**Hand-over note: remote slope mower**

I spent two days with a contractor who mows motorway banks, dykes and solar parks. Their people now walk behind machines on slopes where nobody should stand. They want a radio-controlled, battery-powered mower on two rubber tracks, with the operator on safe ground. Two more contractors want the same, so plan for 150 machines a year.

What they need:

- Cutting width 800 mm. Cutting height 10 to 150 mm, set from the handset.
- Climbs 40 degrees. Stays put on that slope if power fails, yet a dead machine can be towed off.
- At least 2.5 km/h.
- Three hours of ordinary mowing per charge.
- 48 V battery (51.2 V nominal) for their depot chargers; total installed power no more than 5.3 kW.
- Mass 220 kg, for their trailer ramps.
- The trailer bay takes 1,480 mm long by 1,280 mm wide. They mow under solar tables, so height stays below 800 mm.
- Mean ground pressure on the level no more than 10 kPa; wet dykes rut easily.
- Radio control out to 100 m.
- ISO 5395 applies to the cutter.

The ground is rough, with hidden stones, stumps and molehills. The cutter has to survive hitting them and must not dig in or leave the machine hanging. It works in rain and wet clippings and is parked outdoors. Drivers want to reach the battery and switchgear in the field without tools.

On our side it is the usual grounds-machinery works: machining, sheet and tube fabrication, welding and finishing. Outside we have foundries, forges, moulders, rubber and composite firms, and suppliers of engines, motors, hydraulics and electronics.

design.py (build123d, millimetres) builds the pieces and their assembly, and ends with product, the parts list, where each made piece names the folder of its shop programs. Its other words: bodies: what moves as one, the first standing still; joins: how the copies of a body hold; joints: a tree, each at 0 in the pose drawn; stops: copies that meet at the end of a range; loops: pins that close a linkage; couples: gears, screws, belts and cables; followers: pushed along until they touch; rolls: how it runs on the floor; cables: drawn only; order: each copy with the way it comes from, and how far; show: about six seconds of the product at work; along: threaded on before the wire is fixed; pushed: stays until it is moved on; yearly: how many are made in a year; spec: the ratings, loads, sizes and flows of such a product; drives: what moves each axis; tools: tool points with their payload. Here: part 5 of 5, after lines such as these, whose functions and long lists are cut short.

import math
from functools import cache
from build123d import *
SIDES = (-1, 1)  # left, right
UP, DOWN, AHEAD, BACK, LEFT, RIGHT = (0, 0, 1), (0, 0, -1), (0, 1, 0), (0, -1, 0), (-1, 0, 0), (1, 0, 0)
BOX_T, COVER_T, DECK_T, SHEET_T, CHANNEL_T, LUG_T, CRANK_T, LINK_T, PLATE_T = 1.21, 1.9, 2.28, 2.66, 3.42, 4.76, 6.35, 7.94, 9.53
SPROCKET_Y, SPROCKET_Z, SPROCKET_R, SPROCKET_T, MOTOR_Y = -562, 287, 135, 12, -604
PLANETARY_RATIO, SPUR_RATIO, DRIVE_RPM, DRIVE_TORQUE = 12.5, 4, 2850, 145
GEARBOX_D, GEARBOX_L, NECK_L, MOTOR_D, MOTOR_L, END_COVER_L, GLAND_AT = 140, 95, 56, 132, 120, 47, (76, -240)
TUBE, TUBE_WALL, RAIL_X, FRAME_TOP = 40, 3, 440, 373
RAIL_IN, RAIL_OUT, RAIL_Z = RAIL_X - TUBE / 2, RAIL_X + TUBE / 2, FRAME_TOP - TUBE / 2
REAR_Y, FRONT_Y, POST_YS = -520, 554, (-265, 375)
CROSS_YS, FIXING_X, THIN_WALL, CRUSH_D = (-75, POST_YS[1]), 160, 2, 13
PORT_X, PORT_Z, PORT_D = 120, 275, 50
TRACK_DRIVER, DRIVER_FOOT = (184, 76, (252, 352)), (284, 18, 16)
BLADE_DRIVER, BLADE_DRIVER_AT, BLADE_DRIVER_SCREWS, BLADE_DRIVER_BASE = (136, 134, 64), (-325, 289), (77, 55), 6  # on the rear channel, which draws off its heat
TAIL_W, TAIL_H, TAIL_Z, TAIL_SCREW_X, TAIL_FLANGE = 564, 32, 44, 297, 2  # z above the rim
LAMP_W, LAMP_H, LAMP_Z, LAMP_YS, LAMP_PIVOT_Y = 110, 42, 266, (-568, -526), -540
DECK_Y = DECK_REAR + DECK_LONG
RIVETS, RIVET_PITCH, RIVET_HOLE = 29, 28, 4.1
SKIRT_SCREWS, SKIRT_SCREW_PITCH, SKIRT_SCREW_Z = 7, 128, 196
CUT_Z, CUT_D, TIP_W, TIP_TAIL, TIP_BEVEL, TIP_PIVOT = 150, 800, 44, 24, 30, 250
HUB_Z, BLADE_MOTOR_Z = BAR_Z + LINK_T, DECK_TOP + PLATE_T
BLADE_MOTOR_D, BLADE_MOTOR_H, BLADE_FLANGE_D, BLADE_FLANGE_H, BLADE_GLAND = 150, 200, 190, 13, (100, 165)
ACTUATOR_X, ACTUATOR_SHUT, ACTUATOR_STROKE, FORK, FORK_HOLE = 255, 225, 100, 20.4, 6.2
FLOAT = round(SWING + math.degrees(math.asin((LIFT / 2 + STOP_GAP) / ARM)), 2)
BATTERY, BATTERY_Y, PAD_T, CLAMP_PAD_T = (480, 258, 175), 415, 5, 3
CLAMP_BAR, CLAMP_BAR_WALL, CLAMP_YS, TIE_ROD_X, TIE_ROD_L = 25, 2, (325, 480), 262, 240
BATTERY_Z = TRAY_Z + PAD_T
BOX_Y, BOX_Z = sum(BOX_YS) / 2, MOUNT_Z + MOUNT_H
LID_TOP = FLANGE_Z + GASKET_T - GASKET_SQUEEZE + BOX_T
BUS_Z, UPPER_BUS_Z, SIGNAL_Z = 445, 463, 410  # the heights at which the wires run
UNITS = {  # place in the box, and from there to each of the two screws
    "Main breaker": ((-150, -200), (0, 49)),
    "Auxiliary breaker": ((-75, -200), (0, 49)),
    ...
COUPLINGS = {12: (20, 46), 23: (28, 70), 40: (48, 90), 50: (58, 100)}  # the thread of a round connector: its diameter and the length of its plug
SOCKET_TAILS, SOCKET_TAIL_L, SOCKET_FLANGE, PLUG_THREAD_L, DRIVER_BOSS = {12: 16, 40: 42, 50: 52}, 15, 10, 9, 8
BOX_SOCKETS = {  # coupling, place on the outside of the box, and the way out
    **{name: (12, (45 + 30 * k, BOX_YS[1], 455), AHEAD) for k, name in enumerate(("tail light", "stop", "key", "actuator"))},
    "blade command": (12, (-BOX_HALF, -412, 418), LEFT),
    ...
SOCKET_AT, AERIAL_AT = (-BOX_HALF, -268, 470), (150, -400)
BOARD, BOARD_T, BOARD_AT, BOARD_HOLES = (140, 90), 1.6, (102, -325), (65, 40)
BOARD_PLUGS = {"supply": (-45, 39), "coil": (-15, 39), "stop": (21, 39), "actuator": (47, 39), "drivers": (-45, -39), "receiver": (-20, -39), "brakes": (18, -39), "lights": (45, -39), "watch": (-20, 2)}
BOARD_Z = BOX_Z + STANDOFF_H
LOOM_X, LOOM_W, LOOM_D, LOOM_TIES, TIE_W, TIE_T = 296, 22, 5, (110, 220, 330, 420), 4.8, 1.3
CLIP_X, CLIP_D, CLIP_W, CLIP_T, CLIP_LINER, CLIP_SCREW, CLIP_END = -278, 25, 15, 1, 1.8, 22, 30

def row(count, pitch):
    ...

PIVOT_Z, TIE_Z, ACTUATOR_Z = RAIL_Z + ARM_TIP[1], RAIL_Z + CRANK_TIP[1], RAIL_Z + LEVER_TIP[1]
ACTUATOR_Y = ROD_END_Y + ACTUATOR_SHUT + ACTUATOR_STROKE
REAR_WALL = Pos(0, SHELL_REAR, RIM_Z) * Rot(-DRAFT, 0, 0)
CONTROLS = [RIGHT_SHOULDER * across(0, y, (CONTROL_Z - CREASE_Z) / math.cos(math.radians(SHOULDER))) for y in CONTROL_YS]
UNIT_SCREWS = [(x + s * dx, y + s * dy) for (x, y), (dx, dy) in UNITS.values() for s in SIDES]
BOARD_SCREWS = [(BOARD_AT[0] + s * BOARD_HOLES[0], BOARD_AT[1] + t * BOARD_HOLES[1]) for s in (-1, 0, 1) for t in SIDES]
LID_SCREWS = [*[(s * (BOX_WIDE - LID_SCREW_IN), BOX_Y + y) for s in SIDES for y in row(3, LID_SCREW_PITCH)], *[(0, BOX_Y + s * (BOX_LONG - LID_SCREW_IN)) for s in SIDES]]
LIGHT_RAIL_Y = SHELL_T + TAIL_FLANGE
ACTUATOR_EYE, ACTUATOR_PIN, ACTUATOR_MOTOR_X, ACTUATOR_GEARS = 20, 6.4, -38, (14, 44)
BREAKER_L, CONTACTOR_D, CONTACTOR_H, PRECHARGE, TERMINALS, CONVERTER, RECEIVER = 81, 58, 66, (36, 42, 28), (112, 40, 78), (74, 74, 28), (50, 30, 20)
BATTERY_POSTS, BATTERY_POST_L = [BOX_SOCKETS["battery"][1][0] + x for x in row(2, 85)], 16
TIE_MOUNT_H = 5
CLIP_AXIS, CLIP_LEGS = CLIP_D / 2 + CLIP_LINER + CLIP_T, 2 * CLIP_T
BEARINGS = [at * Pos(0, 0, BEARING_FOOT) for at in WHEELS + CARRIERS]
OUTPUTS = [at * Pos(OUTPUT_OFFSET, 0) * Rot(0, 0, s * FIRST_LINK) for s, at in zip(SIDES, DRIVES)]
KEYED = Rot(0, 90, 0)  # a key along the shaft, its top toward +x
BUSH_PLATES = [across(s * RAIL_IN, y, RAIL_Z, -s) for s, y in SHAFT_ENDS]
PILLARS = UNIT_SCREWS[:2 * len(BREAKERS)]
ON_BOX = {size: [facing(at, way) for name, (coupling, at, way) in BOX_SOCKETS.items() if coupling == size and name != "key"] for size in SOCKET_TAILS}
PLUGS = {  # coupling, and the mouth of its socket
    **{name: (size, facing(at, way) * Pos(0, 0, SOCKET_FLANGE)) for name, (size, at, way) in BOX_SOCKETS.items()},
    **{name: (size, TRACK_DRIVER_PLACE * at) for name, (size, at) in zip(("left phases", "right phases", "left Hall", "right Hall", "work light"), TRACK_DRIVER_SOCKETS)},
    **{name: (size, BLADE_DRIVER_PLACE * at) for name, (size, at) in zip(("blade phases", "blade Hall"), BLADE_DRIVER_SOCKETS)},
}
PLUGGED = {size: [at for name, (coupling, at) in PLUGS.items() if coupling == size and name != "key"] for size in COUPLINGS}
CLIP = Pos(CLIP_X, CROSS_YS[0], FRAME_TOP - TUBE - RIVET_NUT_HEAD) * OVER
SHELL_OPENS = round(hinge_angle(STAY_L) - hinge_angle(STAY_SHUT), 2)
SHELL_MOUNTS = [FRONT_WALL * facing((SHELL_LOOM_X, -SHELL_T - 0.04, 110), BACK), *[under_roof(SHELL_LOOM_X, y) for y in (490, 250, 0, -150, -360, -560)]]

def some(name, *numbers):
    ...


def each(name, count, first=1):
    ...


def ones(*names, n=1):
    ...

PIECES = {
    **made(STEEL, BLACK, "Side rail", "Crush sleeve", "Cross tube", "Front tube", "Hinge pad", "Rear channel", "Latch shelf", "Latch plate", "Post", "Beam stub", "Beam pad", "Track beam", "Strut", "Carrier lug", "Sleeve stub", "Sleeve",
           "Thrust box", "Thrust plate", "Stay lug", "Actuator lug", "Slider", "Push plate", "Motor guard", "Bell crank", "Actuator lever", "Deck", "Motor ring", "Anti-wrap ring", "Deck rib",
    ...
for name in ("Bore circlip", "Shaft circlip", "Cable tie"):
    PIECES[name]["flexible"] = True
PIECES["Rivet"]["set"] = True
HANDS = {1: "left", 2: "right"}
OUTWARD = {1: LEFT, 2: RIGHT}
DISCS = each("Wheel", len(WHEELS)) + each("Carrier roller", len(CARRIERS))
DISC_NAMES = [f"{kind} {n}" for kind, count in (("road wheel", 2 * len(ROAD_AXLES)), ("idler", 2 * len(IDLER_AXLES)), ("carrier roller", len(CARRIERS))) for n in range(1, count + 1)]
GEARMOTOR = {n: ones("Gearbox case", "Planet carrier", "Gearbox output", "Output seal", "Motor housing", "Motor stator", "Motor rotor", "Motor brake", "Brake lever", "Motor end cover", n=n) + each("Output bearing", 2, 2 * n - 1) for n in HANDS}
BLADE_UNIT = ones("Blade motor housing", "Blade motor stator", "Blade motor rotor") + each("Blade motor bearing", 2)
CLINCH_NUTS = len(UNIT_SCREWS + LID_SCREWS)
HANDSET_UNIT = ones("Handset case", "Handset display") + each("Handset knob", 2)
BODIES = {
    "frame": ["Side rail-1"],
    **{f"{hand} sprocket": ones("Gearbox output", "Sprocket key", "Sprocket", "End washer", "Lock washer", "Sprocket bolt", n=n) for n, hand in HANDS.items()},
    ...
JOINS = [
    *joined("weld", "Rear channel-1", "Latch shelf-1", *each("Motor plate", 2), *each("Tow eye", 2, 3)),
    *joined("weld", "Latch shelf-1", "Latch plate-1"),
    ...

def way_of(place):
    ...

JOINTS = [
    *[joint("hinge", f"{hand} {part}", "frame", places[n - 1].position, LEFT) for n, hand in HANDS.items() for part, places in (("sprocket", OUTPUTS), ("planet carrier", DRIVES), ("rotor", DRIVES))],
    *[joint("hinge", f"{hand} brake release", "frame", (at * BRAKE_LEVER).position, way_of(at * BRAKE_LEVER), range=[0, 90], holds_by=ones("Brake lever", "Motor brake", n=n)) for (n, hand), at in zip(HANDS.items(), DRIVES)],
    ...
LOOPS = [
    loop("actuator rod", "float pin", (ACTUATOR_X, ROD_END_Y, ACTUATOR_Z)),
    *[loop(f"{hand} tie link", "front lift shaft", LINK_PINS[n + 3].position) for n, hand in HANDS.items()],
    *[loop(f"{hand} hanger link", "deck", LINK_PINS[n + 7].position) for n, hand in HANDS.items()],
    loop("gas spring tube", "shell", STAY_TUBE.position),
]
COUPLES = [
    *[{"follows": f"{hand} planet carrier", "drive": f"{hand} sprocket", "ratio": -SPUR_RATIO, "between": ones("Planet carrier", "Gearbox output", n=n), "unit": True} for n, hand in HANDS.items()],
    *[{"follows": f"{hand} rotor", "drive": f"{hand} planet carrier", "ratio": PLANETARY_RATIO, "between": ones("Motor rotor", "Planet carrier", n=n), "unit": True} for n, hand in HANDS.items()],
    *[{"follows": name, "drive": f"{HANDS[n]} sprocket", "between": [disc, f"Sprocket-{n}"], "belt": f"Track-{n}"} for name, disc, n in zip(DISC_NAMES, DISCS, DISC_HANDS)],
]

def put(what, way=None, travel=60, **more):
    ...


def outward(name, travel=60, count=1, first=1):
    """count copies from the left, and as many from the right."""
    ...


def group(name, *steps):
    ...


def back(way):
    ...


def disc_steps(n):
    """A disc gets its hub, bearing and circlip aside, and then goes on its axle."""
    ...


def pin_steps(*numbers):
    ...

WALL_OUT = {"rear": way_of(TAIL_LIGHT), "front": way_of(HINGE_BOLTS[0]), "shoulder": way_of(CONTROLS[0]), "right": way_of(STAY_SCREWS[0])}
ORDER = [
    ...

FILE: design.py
    put(each("Tie rod", 4), UP, 30), put(each("Tie rod jam nut", 4), UP, TIE_ROD_L), put(each("Tie rod nut", 4), DOWN, 400),
    # Deck lift
    *[step for n in HANDS for step in (
        *[group(f"bush plate {k}", put(f"Bush plate-{k}"), put(f"Shaft bush-{k}", way_of(BUSH_PLATES[k - 1]), 15)) for k in (2 * n - 1, 2 * n)],
        group(f"lift shaft {n}", put(f"Lift shaft-{n}"), *[put(f"Actuator lever-{k}", RIGHT, 180) for k in HANDS if n == 1], *outward("Bell crank", 100, first=2 * n - 1),
              put(f"@bush plate {2 * n - 1}", LEFT, 15), put(f"@bush plate {2 * n}", RIGHT, 15)),
        put(f"@lift shaft {n}", *((UP, 80), (DOWN, 200))[n - 1]), *outward("Bush plate bolt", 52, 2, 4 * n - 3))],
    *[group(f"{kind.lower()} {n}", put(f"{kind}-{n}"), put(some("Link bush", n + first, n + first + 2), OUTWARD[n], 12)) for kind, first in (("Tie link", 2), ("Hanger link", 6)) for n in HANDS],
    put(["@tie link 1", "@tie link 2"], UP), *pin_steps(3, 4, 5, 6),
    put(ones("Actuator housing", "Actuator motor", "Actuator rod"), UP), put(each("Actuator pin", 2), LEFT, 45), put("Float washer-1", RIGHT, 15), put(each("Actuator pin nut", 2), RIGHT, 15),
    # Deck
    group("weighted skirt", put("Rear skirt-1"), put("Weight strip-1", BACK), put("Weight strip-2", AHEAD), put(each("Rivet", RIVETS), BACK, 20)),
    # The tips are paired by weight, and the blade is balanced before it is fitted
    group("blade", put("Blade bar-1"), put(each("Blade tip", 2), DOWN, 20), put(each("Blade bush", 2), DOWN, 20), put(each("Tip screw", 2), DOWN, 40), put(each("Tip nut", 2), UP, 25),
          put("Blade hub-1", UP), put(each("Bar washer", 2), DOWN, 10), put(each("Bar screw", 2), DOWN, 25)),
    group("blade motor", put(BLADE_UNIT), put("Blade key-1", RIGHT, 15)),
    group("deck", put("Deck-1"), put(["Motor ring-1", *each("Roller lug", 2)], UP), put(each("Deck rib", 2, 3), UP), put(each("Deck rib", 2), UP), put(each("Deck tower", 2) + each("Deck lug", 2), UP),
          put(["Anti-wrap ring-1", *each("Deck baffle", 2), *each("Deck skid", 4)], DOWN, 80), put(each("Rib plug", 2), BACK, 25), put(each("Rib plug", 2, 3), AHEAD, 25), *outward("Link bush", 12),
          put("Deck roller-1", AHEAD), put("Roller pin-1", LEFT, 85), put("Roller nut-1", RIGHT, 20),
          put("@blade motor", UP, 80), put(each("Blade motor washer", 4), UP, 10), put(each("Blade motor screw", 4), UP, 30), put("@blade", DOWN, 80), put("Lock washer-3", DOWN, 20), put("Blade bolt-1", DOWN, 40),
          put("@weighted skirt", BACK), put("Clamp strip-1", BACK), put(each("Skirt screw", SKIRT_SCREWS), BACK, 20),
          *[put(f"Skirt nut-{n}", path=[[0, 12, 0], [math.copysign(40, -x), 0, 0], [0, 0, -70]]) for n, x in enumerate(row(SKIRT_SCREWS, SKIRT_SCREW_PITCH), 1)]),
    put("@deck", DOWN, 400), *pin_steps(1, 2), put(["@hanger link 1", "@hanger link 2"], UP, 250), *pin_steps(7, 8, 9, 10),
    # Running gear
    put(each("Tension screw", 2), BACK, 155), put(each("Jam nut", 2), AHEAD, 90),
    *[group(f"slider {n}", put(f"Slider-{n}"), put(f"Push plate-{n}", BACK, 20), put(f"Axle-{8 + n}", OUTWARD[n], 110)) for n in HANDS], put(["@slider 1", "@slider 2"], AHEAD, 400),
    *[disc_steps(n) for n in range(1, len(DISCS) + 1)],
    *[put(f"@carrier roller {n + 2}", OUTWARD[n], 110) for n in HANDS], *outward("Carrier spacer", 90),
    *[step for n, at in enumerate(BEARINGS[:-2], 1) for step in (put(f"@{DISC_NAMES[n - 1]}", way_of(at), 22), put(f"Shaft circlip-{n}", way_of(at), 8))],
    # Track drives
    *[put(GEARMOTOR[n], path=[[-s * 60, 0, 0], [0, 0, -19.5], [-s * 72, 0, 0], [0, -220, 0]]) for n, s in zip(HANDS, SIDES)],
    *outward("Gearbox washer", 10, 4), *outward("Gearbox screw", 35, 4), *[put(f"Sprocket key-{n}", way_of(OUTPUTS[n - 1] * KEYED), 15) for n in HANDS],
    *outward("Sprocket"), *outward("End washer", 20), *outward("Lock washer", 20), *outward("Sprocket bolt", 40),
    *[put(f"Track-{n}", in_place="wound") for n in HANDS],  # an endless track is really levered over the wheels with its idler drawn back
    put(each("Motor guard", 2), BACK, 230), put(each("Guard screw", 4), UP, 15), put(each("Guard screw", 4, 5), DOWN, 15), put([*each("Window edging", 2), "Port edging-1"], AHEAD, 10),
    # Electrics
    put("Track driver-1", AHEAD, 55), put(each("Driver bolt", 2) + each("Driver foot bolt", 2), BACK, 20),
    group("work light", put(ones("Work light body", "Work light reflector", "Work light lens")), *outward("Lamp bracket", 20), *outward("Lamp screw", 15)),
    put("@work light", BACK, 40), put(each("Lamp bracket bolt", 2), BACK, 20),
    *[put(ones("Buffer stud plate", "Buffer rubber", "Buffer nut plate", n=n), UP, 25) for n in range(1, 5)],
    group("box", put("Electrical box-1"), put(ones("Box rear wall", "Box front wall"), UP, 110), put(each("Clinch nut", CLINCH_NUTS - 2) + each("Standoff", len(BOARD_SCREWS)), DOWN, 110),
          *[put(f"Clinch nut-{n}", path=[[0, 0, -12], [0, s * 40, 0]]) for n, s in enumerate(SIDES, CLINCH_NUTS - 1)],
          *[step for kind, size in (("Signal", 12), ("Power", 40), ("Battery", 50)) for n, at in enumerate(ON_BOX[size], 1) for step in (
              put(f"{kind} socket-{n}", way_of(at), 25), put(f"{kind} socket nut-{n}", back(way_of(at)), 20))],
          put("Key switch socket-1", AHEAD, 25), put("Key switch socket nut-1", BACK, 20),
          put(ones("Charge socket", "Charge socket cap"), LEFT, 25), put("Charge socket nut-1", RIGHT, 20),
          put(each("Breaker pillar", len(PILLARS)), UP, 110), put(ones(*UNITS, "Control board", "Terminal cover"), UP, 110), put(each("Unit screw", len(UNIT_SCREWS)) + each("Board screw", len(BOARD_SCREWS)), UP, 110)),
    put("@box", UP, 120), put(each("Buffer screw", 4), UP, 110),
    *[put(f"{kind} plug-{n}", path=[[30 * v for v in way_of(at)], *[[0, 0, 120]] * (at.position.Z > BOX_Z)])
      for kind, size in (("Track motor", 23), ("Power", 40), ("Battery", 50), ("Signal", 12)) for n, at in enumerate(PLUGGED[size], 1)],
    put("Key switch plug-1", path=[[0, 30, 0], [0, 0, 120]]),
    put(ones("Clip band", "Clip liner"), DOWN, 20), put("Clip screw-1", DOWN, 25), put(each("Cable tie", len(LOOM_TIES)), in_place="tied"),
    group("lid", put("Box lid-1"), put(ones("Aerial", "Breaker boot"), UP, 15), put("Aerial nut-1", DOWN, 15)), put("Lid gasket-1", UP, 30), put("@lid", UP, 30), put(each("Lid screw", len(LID_SCREWS)), UP, 15),
    put("Battery pad-1", UP), put("Battery-1", UP, TIE_ROD_L),
    *[group(f"clamp bar {n}", put(f"Clamp bar-{n}"), put(f"Clamp pad-{n}", DOWN, 10)) for n in HANDS], put(["@clamp bar 1", "@clamp bar 2"], UP), put(each("Tie rod nut", 4, 5), UP, 25),
    # Shell
    put(each("Seal strip", 2) + each("Shell rest", 2), UP, 30), put(each("Shell rest nut", 2), DOWN, 12),
    group("light rail", put("Light rail-1"), put("Latch keeper-1", UP, 25), put(each("Keeper screw", 2), UP, 15), put(each("Keeper nut", 2), DOWN, 12)),
    group("stay arm", put("Stay arm-1"), put("Stay bracket-1", UP, 20)),
    group("shell", put("Shell-1"), put(ones("Tail light body", "Tail light lens"), back(WALL_OUT["rear"]), 20), put("@light rail", back(WALL_OUT["rear"]), 30),
          put(each("Tail light screw", 2), WALL_OUT["rear"], 20), put(each("Tail light nut", 2), back(WALL_OUT["rear"]), 15),
          put("Tie mount-1", BACK, 20), put(each("Tie mount", len(SHELL_MOUNTS) - 1, 2), DOWN, 60),
          put("@stay arm", path=[[-15, -15, 0], [0, 0, -180]]), put(each("Stay bracket screw", 2), WALL_OUT["right"], 20), put(each("Stay bracket nut", 2), path=[[-15, 0, 0], [-25, 0, 0], [0, 0, -200]]),
          put(ones("Stop button body", "Stop button head"), WALL_OUT["shoulder"], 20), put(ones("Key switch body", "Key switch lock"), WALL_OUT["shoulder"], 20), put("Voltmeter-1", WALL_OUT["shoulder"], 45),
          put(each("Panel nut", 3), back(WALL_OUT["shoulder"]), 45), put(ones("Stop button contacts", "Key switch contacts"), back(WALL_OUT["shoulder"]), 30),
          put(ones("Gas spring rod", "Gas spring tube"), LEFT, 20), put("Stay pin-2", LEFT, 30), put("Stay pin nut-2", path=[[6, 0, 0], [0, 0, -80]]),
          *[put(ones("Hinge fixed leaf", "Hinge moving leaf", n=n), AHEAD, 20) for n in HANDS], put("Hinge plate-1", BACK, 20), put(each("Shell hinge screw", 4), WALL_OUT["front"], 20)),
    put("@shell", UP, 350), put(each("Frame hinge screw", 4), AHEAD, 20),
    # The foot of the gas spring is pinned, and the latch fitted, with the shell open; here it stays shut
    put("Stay pin-1", path=[[-30, 0, 0], [0, 0, -115], [300, 0, 0]]), put("Stay pin nut-1", path=[[6, 0, 0], [0, -40, 0], [-40, 0, 0], [0, 0, -115], [300, 0, 0]]),
    put(ones("Latch base", "Latch lever", "Latch grip", "Latch bail"), path=[[0, 0, 5], [0, -9, 0], [0, 0, -70]]), put(each("Latch screw", 2), BACK, 15),
    put(HANDSET_UNIT, UP, 100),
]


def cable(d, colour, *stations):
    """A station is (point, direction) on the frame, or (body, point, direction)."""
    through = [("frame", *station)[-3:] for station in stations]
    return {"d": d, "finish": f"{colour} rubber", "through": [[body, [round(v, 1) for v in at], list(way)] for body, at, way in through]}


def on_unit(name, dx, dy, z):
    x, y = UNITS[name][0]
    return x + dx, y + dy, z


def from_board(plug):
    x, y = BOARD_PLUGS[plug]
    return (BOARD_AT[0] + x, BOARD_AT[1] + y, BOARD_Z + BOARD_T), UP


def inward(station):
    return station[0], back(station[1])


def from_plug(name, offset=(0, 0, 0)):
    """Out of the tail of a plug."""
    size, mouth = PLUGS[name]
    return (mouth * Pos(0, 0, COUPLINGS[size][1])).position + Vector(offset), way_of(mouth)


def to_socket(name, offset=(0, 0, 0)):
    """Into the back of a socket, inside the box."""
    _, at, way = BOX_SOCKETS[name]
    return Vector(at) - Vector(way) * SOCKET_TAIL_L + Vector(offset), way


def to_gearmotor(s, dz):
    """Back through the window of the rear channel, and into the gland."""
    x = s * (RAIL_OUT + GLAND_AT[1])
    return [((x, REAR_Y + 6, SPROCKET_Z + dz), BACK), ((x, MOTOR_Y + GLAND_AT[0], SPROCKET_Z + dz), BACK)]


def to_blade_motor(dx):
    """Forward through the clip, and in a bow that swings up and down with the deck into the terminal box."""
    z = CLIP.position.Z - CLIP_AXIS
    return [((CLIP_X + dx, CROSS_YS[0], z), AHEAD), ("deck", (-BLADE_GLAND[0], DECK_Y - dx, BLADE_MOTOR_Z + BLADE_GLAND[1]), RIGHT)]


def to_shell(name, lane, mounts):
    """From the box along the loom rail, in a bow past the hinge, and back under the roof over so many of its mounts."""
    dx, z = lane * (LOOM_D + 0.4), FRAME_TOP + CHANNEL_T + LOOM_D / 2
    under = [at.position + Vector(way_of(at)) * (TIE_MOUNT_H + LOOM_D / 2) + Vector(dx, 0, 0) for at in SHELL_MOUNTS]
    ways = [UP, *[way_of(at * Rot(-90, 0, 0)) for at in SHELL_MOUNTS[1:]]]
    return [from_plug(name), ((200 + 3 * dx, 45 - dx, 425), (0.9, 0.3, -0.4)), *[((LOOM_X + dx, y, z), AHEAD) for y in (LOOM_TIES[0], LOOM_TIES[-1] + 5)],
            ((LOOM_X + dx - 1, 447, 420), UP), ((LOOM_X + dx - 3, 470, 465), AHEAD), ((LOOM_X + dx - 8, 515, 415), AHEAD), *[("shell", at, way) for at, way in zip(under[:mounts], ways)]]


def to_control(n, deep=47):
    return "shell", (CONTROLS[n] * Pos(0, 0, -deep)).position, way_of(CONTROLS[n])


BATTERY_POST = (BATTERY_Y - BATTERY[1] / 2 - BATTERY_POST_L, BATTERY_Z + BATTERY[2] - 60)
DRIVER_HALF, BLADE_DRIVER_TOP, SUPPLY_Y = TRACK_DRIVER[0] / 2, BLADE_DRIVER_AT[1] + BLADE_DRIVER[1] / 2, BOX_SOCKETS["track supply"][1][1]
BLOCK_HALF, BREAKER_HALF, STUD_Y = TERMINALS[1] / 2, BREAKER_L / 2, CONTACTOR_D / 2 + 6
POLES = (("red", -1), ("black", 1))

# Rails
#   51.2 V, 118 A with all motors at their rating and 173 A at their peaks: battery (BMS 200 A) > 35 mm2 > main breaker 200 A > contactor 250 A > terminal block 250 A
#     > a fuse of 100 A and 16 mm2 each > track driver (2 x 45 A) and blade driver (80 A). Ordinary mowing draws 26 A in the mean, which empties the battery in 3 hours.
#   51.2 V, 3 A: main breaker > auxiliary breaker 10 A > converter and voltmeter.
#   51.2 V, 2.5 A for a second: main breaker > precharge relay and its resistor > terminal block.
#   56 V, 25 A: charge socket > charge breaker 32 A > battery, also with the main breaker off. Charging ends there, which leaves room for what the tracks give back downhill.
#   24 V, 4.2 A of 10: converter > the board's fuse 7.5 A > actuator (1.5 A), and > a plug of 4 A and 0.5 mm2 > key switch > lamps (0.8 A) and stop button > both coils (0.2 A), both brakes (2 x 0.8 A), lift relays.
#   5 V, 0.1 A: the control board's regulator > its controller and the receiver. The drivers feed their motors' Hall sensors.
# Who drives what
#   Track motors: track driver, by a phase cable 3 x 6 mm2 and a Hall cable each. Blade motor: blade driver, by a phase cable 3 x 16 mm2 and a Hall cable.
#   Brakes and work light: the board's brake and lamp outputs, by cores of the track driver's command cable; the driver passes them on, for the brakes in the Hall cables.
#     For towing, that cable's plug goes from the box onto the lead of a 24 V pack, whose button lifts the brakes only while it is pressed.
#   Actuator: the board's two reversing relays; its end switches are inside it. Tail light: the board's lamp output.
#   The stop button has two channels. One breaks the 24 V feed of contactor, precharge relay and brakes; the other takes the ground off both drivers' enable inputs.
#     The board reads both, the contactor's auxiliary contact and the drivers' supply, and closes the contactor only if they agree. The handset's stop switch, or a lost signal, opens it too.
#   A cable to a motor, switch, coil or lamp, or from the board, has all the cores that it needs, and is drawn as one
CABLES = [
    # Power
    *[cable(12, colour, ((x, *BATTERY_POST), BACK), ((x + 12 * s, 170, 478), (0, -1, -0.3)), inward(from_plug("battery", (7 * s, 0, 0)))) for (colour, s), x in zip(POLES, BATTERY_POSTS)],
    cable(12, "red", inward(to_socket("battery", (-12, 0, 0))), (on_unit("Main breaker", 10, BREAKER_HALF, BUS_Z), BACK)),
    cable(12, "black", inward(to_socket("battery", (12, 0, 0))), ((-104, -170, BUS_Z), BACK), ((-104, -300, BUS_Z), BACK), (on_unit("Terminal block", -40, BLOCK_HALF, BUS_Z), BACK)),
    cable(12, "red", (on_unit("Main breaker", 5, -BREAKER_HALF, BUS_Z), BACK), (on_unit("Contactor", 0, STUD_Y, BUS_Z), BACK)),
    cable(12, "red", (on_unit("Contactor", 0, -STUD_Y, BUS_Z), BACK), (on_unit("Terminal block", -TERMINALS[0] / 2, 0, BUS_Z), RIGHT)),
    *[cable(9, colour, (on_unit("Terminal block", 40 * side, -BLOCK_HALF, BUS_Z - 7 * s), BACK), (on_unit("Terminal block", 70 * side, SUPPLY_Y - UNITS["Terminal block"][0][1], BUS_Z - 7 * s), (side, 0, 0)), to_socket(name, (0, 0, -7 * s)))
      for name, side in (("blade supply", -1), ("track supply", 1)) for colour, s in POLES],
    *[cable(9, colour, from_plug("blade supply", (0, 0, -6 * s)), ((-330 + 6 * s, SUPPLY_Y, 395), DOWN), ((-330 + 6 * s, SUPPLY_Y - 2, BLADE_DRIVER_TOP), DOWN)) for colour, s in POLES],
    *[cable(9, colour, from_plug("track supply", (0, 0, -5 * s)), ((335 - 5 * s, SUPPLY_Y, 392), DOWN), ((285, SUPPLY_Y, 338 + 5 * s), LEFT), ((DRIVER_HALF, SUPPLY_Y, 338 + 5 * s), LEFT)) for colour, s in POLES],
    cable(4, "red", (on_unit("Main breaker", 20, -BREAKER_HALF, UPPER_BUS_Z), BACK), ((-102, -262, UPPER_BUS_Z), RIGHT), (on_unit("Auxiliary breaker", 0, -BREAKER_HALF, UPPER_BUS_Z), AHEAD)),
    cable(4, "red", (on_unit("Auxiliary breaker", 0, BREAKER_HALF, BUS_Z), AHEAD), ((-35, -125, 430), RIGHT), (on_unit("Converter", -20, CONVERTER[1] / 2, SIGNAL_Z), BACK)),
    cable(4, "black", (on_unit("Terminal block", 45, BLOCK_HALF, SIGNAL_Z), AHEAD), (on_unit("Converter", -20, -CONVERTER[1] / 2, SIGNAL_Z), AHEAD)),
    cable(3, "red", (on_unit("Contactor", 8, STUD_Y - 3, BUS_Z), RIGHT), ((-118, -290, 425), (0.5, 0, -1)), (on_unit("Precharge relay", -PRECHARGE[0] / 2, 10, SIGNAL_Z), RIGHT)),
    cable(3, "red", (on_unit("Precharge relay", -10, -PRECHARGE[1] / 2, SIGNAL_Z), BACK), (on_unit("Terminal block", -15, BLOCK_HALF, SIGNAL_Z), BACK)),
    cable(5, "red", ((SOCKET_AT[0] + 16, SOCKET_AT[1] + 4, SOCKET_AT[2]), RIGHT), ((-85, -272, 474), RIGHT), (on_unit("Charge breaker", 0, -BREAKER_HALF, 474), AHEAD)),
    cable(5, "red", (on_unit("Charge breaker", 0, BREAKER_HALF, 474), AHEAD), ((-105, -128, 474), LEFT), (on_unit("Main breaker", -10, BREAKER_HALF, 474), BACK)),
    cable(5, "black", ((SOCKET_AT[0] + 16, SOCKET_AT[1] - 4, SOCKET_AT[2]), RIGHT), ((-92, -330, 470), (0.4, -1, 0)), (on_unit("Terminal block", -35, BLOCK_HALF, UPPER_BUS_Z), BACK)),
    # Motors
    *[cable(14, "red", from_plug(f"{hand} phases"), *to_gearmotor(s, -6)) for s, hand in zip(SIDES, HANDS.values())],
    *[cable(6, "grey", from_plug(f"{hand} Hall"), *to_gearmotor(s, 8)) for s, hand in zip(SIDES, HANDS.values())],
    cable(20, "orange", from_plug("blade phases"), *to_blade_motor(-2.5)),
    cable(5, "grey", from_plug("blade Hall"), ((CLIP_X + 10, -250, 320), AHEAD), *to_blade_motor(10)),
    cable(5, "black", from_board("actuator"), ((150, -240, 450), AHEAD), to_socket("actuator")),
    cable(5, "black", from_plug("actuator"), ((200, 20, 465), RIGHT), ("actuator", (ACTUATOR_X, ACTUATOR_Y + 40, ACTUATOR_Z - ACTUATOR_MOTOR_X), BACK), ("actuator", (ACTUATOR_X, ACTUATOR_Y - 3, ACTUATOR_Z - ACTUATOR_MOTOR_X), BACK)),
    # Control
    cable(4, "red", from_board("supply"), ((52, -265, 428), AHEAD), (on_unit("Converter", 25, -CONVERTER[1] / 2, 415), AHEAD)),
    cable(4, "blue", from_board("coil"), ((50, -298, 456), LEFT), ((-70, -312, 457), LEFT), (on_unit("Contactor", CONTACTOR_D / 2, 0, 457), LEFT)),
    cable(4, "blue", from_board("watch"), ((50, -322, 432), LEFT), ((0, -316, 425), (-1, 0, -0.3)), (on_unit("Precharge relay", PRECHARGE[0] / 2, 0, 416), LEFT)),
    *[cable(4, "grey", from_board(plug), ((35, y - 2, z + 11), (-1, -0.3, 0)), ((-20, y - 4, z), LEFT), ((-120, y - 4, z), LEFT), to_socket(name, (0, 0, z - 418)))
      for plug, name, y, z in (("drivers", "blade command", -378, 421), ("drivers", "track command", -372, 421), ("brakes", "track command", -366, 421), ("lights", "track command", -372, 415))],
    cable(5, "grey", from_plug("blade command"), ((-272, -430, 392), (0, -0.6, -0.8)), ((-280, SUPPLY_Y - 2, BLADE_DRIVER_TOP), DOWN)),
    cable(6, "grey", from_plug("track command"), ((-285, -392, 380), (0, -0.3, -1)), ((-215, -440, 345), (1, -0.4, -0.2)), ((-DRIVER_HALF, SUPPLY_Y, 338), RIGHT)),
    cable(3, "grey", from_board("receiver"), ((86, -382, 420), BACK), (on_unit("Receiver", -10, RECEIVER[1] / 2, 408), BACK)),
    cable(2, "black", (on_unit("Receiver", 10, -RECEIVER[1] / 2, 406), BACK), ((140, -444, 410), RIGHT), ((170, -420, 425), AHEAD), ((*AERIAL_AT, 460), UP), ((*AERIAL_AT, LID_TOP - 10), UP)),
    cable(4, "black", from_plug("work light"), ((98, -362, 262), RIGHT), ((PORT_X + 5, -400, 258), BACK), ((PORT_X, REAR_Y - 8, 258), BACK), ((90, -558, 256), LEFT), ((LAMP_W / 2, -558, 256), LEFT)),
    # Shell
    *[cable(4, colour, from_board("stop"), ((x, -240, 450), AHEAD), to_socket(name)) for name, colour, x in (("stop", "yellow", 100), ("key", "black", 118))],
    cable(3, "red", (on_unit("Auxiliary breaker", 4, BREAKER_HALF, 460), AHEAD), ((0, -118, 464), RIGHT), to_socket("key", (-3, 0, 4))),
    cable(3, "black", (on_unit("Terminal block", 48, BLOCK_HALF, 468), AHEAD), ((60, -200, 472), (0.3, 1, 0)), to_socket("key", (3, 0, 4))),
    cable(3, "black", from_board("lights"), ((120, -320, 445), (-0.6, 0.8, 0)), ((70, -200, 445), (-0.3, 1, 0)), to_socket("tail light")),
    cable(LOOM_D, "black", *to_shell("key", 1, 4), ("shell", (325, -130, 590), (0.3, -0.5, -0.8)), to_control(1)),
    cable(LOOM_D, "yellow", *to_shell("stop", 0, 5), ("shell", (315, -235, 590), (0.3, -0.2, -0.9)), to_control(0)),
    cable(3, "red", ("shell", (CONTROLS[1] * Pos(10, 0, -38)).position, AHEAD), ("shell", (CONTROLS[2] * Pos(-22, 0, -60)).position, AHEAD), to_control(2, 40)),
    cable(3, "black", ("shell", (CONTROLS[1] * Pos(10, 8, -38)).position, AHEAD), ("shell", (CONTROLS[2] * Pos(-22, 8, -60)).position, AHEAD), ("shell", (CONTROLS[2] * Pos(0, 6, -40)).position, way_of(CONTROLS[2]))),
    cable(LOOM_D, "black", *to_shell("tail light", -1, len(SHELL_MOUNTS)), ("shell", (270, -605, 460), DOWN), ("shell", (REAR_WALL * Pos(TAIL_SCREW_X - 40, LIGHT_RAIL_Y, TAIL_Z)).position, BACK)),
]

SPROCKET_SPEED = 6 * DRIVE_RPM / (PLANETARY_RATIO * SPUR_RATIO)

product = {
    "name": "Crawler mower",
    "yearly": 150,
    "pieces": PIECES,
    "bodies": BODIES,
    "joins": JOINS,
    "joints": JOINTS,
    "loops": LOOPS,
    "couples": COUPLES,
    "followers": [{"joint": "latch bail", "between": ["Latch bail-1", "Latch keeper-1"], "pushed": True},
                  {"joint": "deck float", "between": ["Actuator pin-2", "Actuator lever-1"], "toward": -1},  # the deck's weight keeps the slot's end on the pin
                  *[{"joint": f"{hand} slider", "between": ones("Push plate", "Tension screw", n=n), "toward": -1} for n, hand in HANDS.items()]],
    "stops": [{"joint": "shell", "at": SHELL_OPENS, "between": ["Gas spring tube-1", "Gas spring rod-1"]},
              {"joint": "deck float", "at": 0, "between": ["Actuator pin-2", "Actuator lever-1"]}, {"joint": "deck float", "at": FLOAT, "between": ["Deck rib-1", "Rib plug-5"]}],
    "drives": [
        *[{"joint": f"{hand} sprocket", "by": ones("Motor stator", "Gearbox output", n=n), "rated": DRIVE_TORQUE, "peak": 2 * DRIVE_TORQUE, "speed": SPROCKET_SPEED, "brake": True} for n, hand in HANDS.items()],
        {"joint": "deck lift", "by": ones("Actuator housing", "Actuator rod"), "rated": 1500, "peak": 1500, "speed": 6, "brake": True},
        {"joint": "blade", "by": ones("Blade motor stator", "Blade motor rotor"), "rated": 14, "peak": 18, "speed": 12000},
    ],
    "rolls": {"along": list(AHEAD), "wheels": [["road wheel 1", "Wheel-1"]], "driven_by": "road wheel 1"},
    "tools": [{"on": "Blade bar-1", "at": [0, DECK_Y, CUT_Z], "payload_kg": 0}],
    "cables": CABLES,
    "order": ORDER,
    "show": [
        {"light": True, "seconds": 0.5},
        {"move": {"deck lift": -70, "blade": 720}, "seconds": 1.5},
        {"move": {"left sprocket": 360, "right sprocket": 360, "blade": 3600}, "seconds": 3, "steady": True},
        {"move": {"deck lift": 0, "blade": 4320}, "seconds": 1.5},
    ],
    "spec": {
        "size": [1480, 1280, None], "grams": 220000, "volts": 51.2, "watts": 5300, "run_hours": 3,
        "loads": [{"joint": "left sprocket", "newton_metres": 2 * DRIVE_TORQUE}, {"on": "Axle-9", "newtons": 3900, "way": [0, -0.79, -0.61]}],  # a stalled drive, and its pull on the idler
    },
}
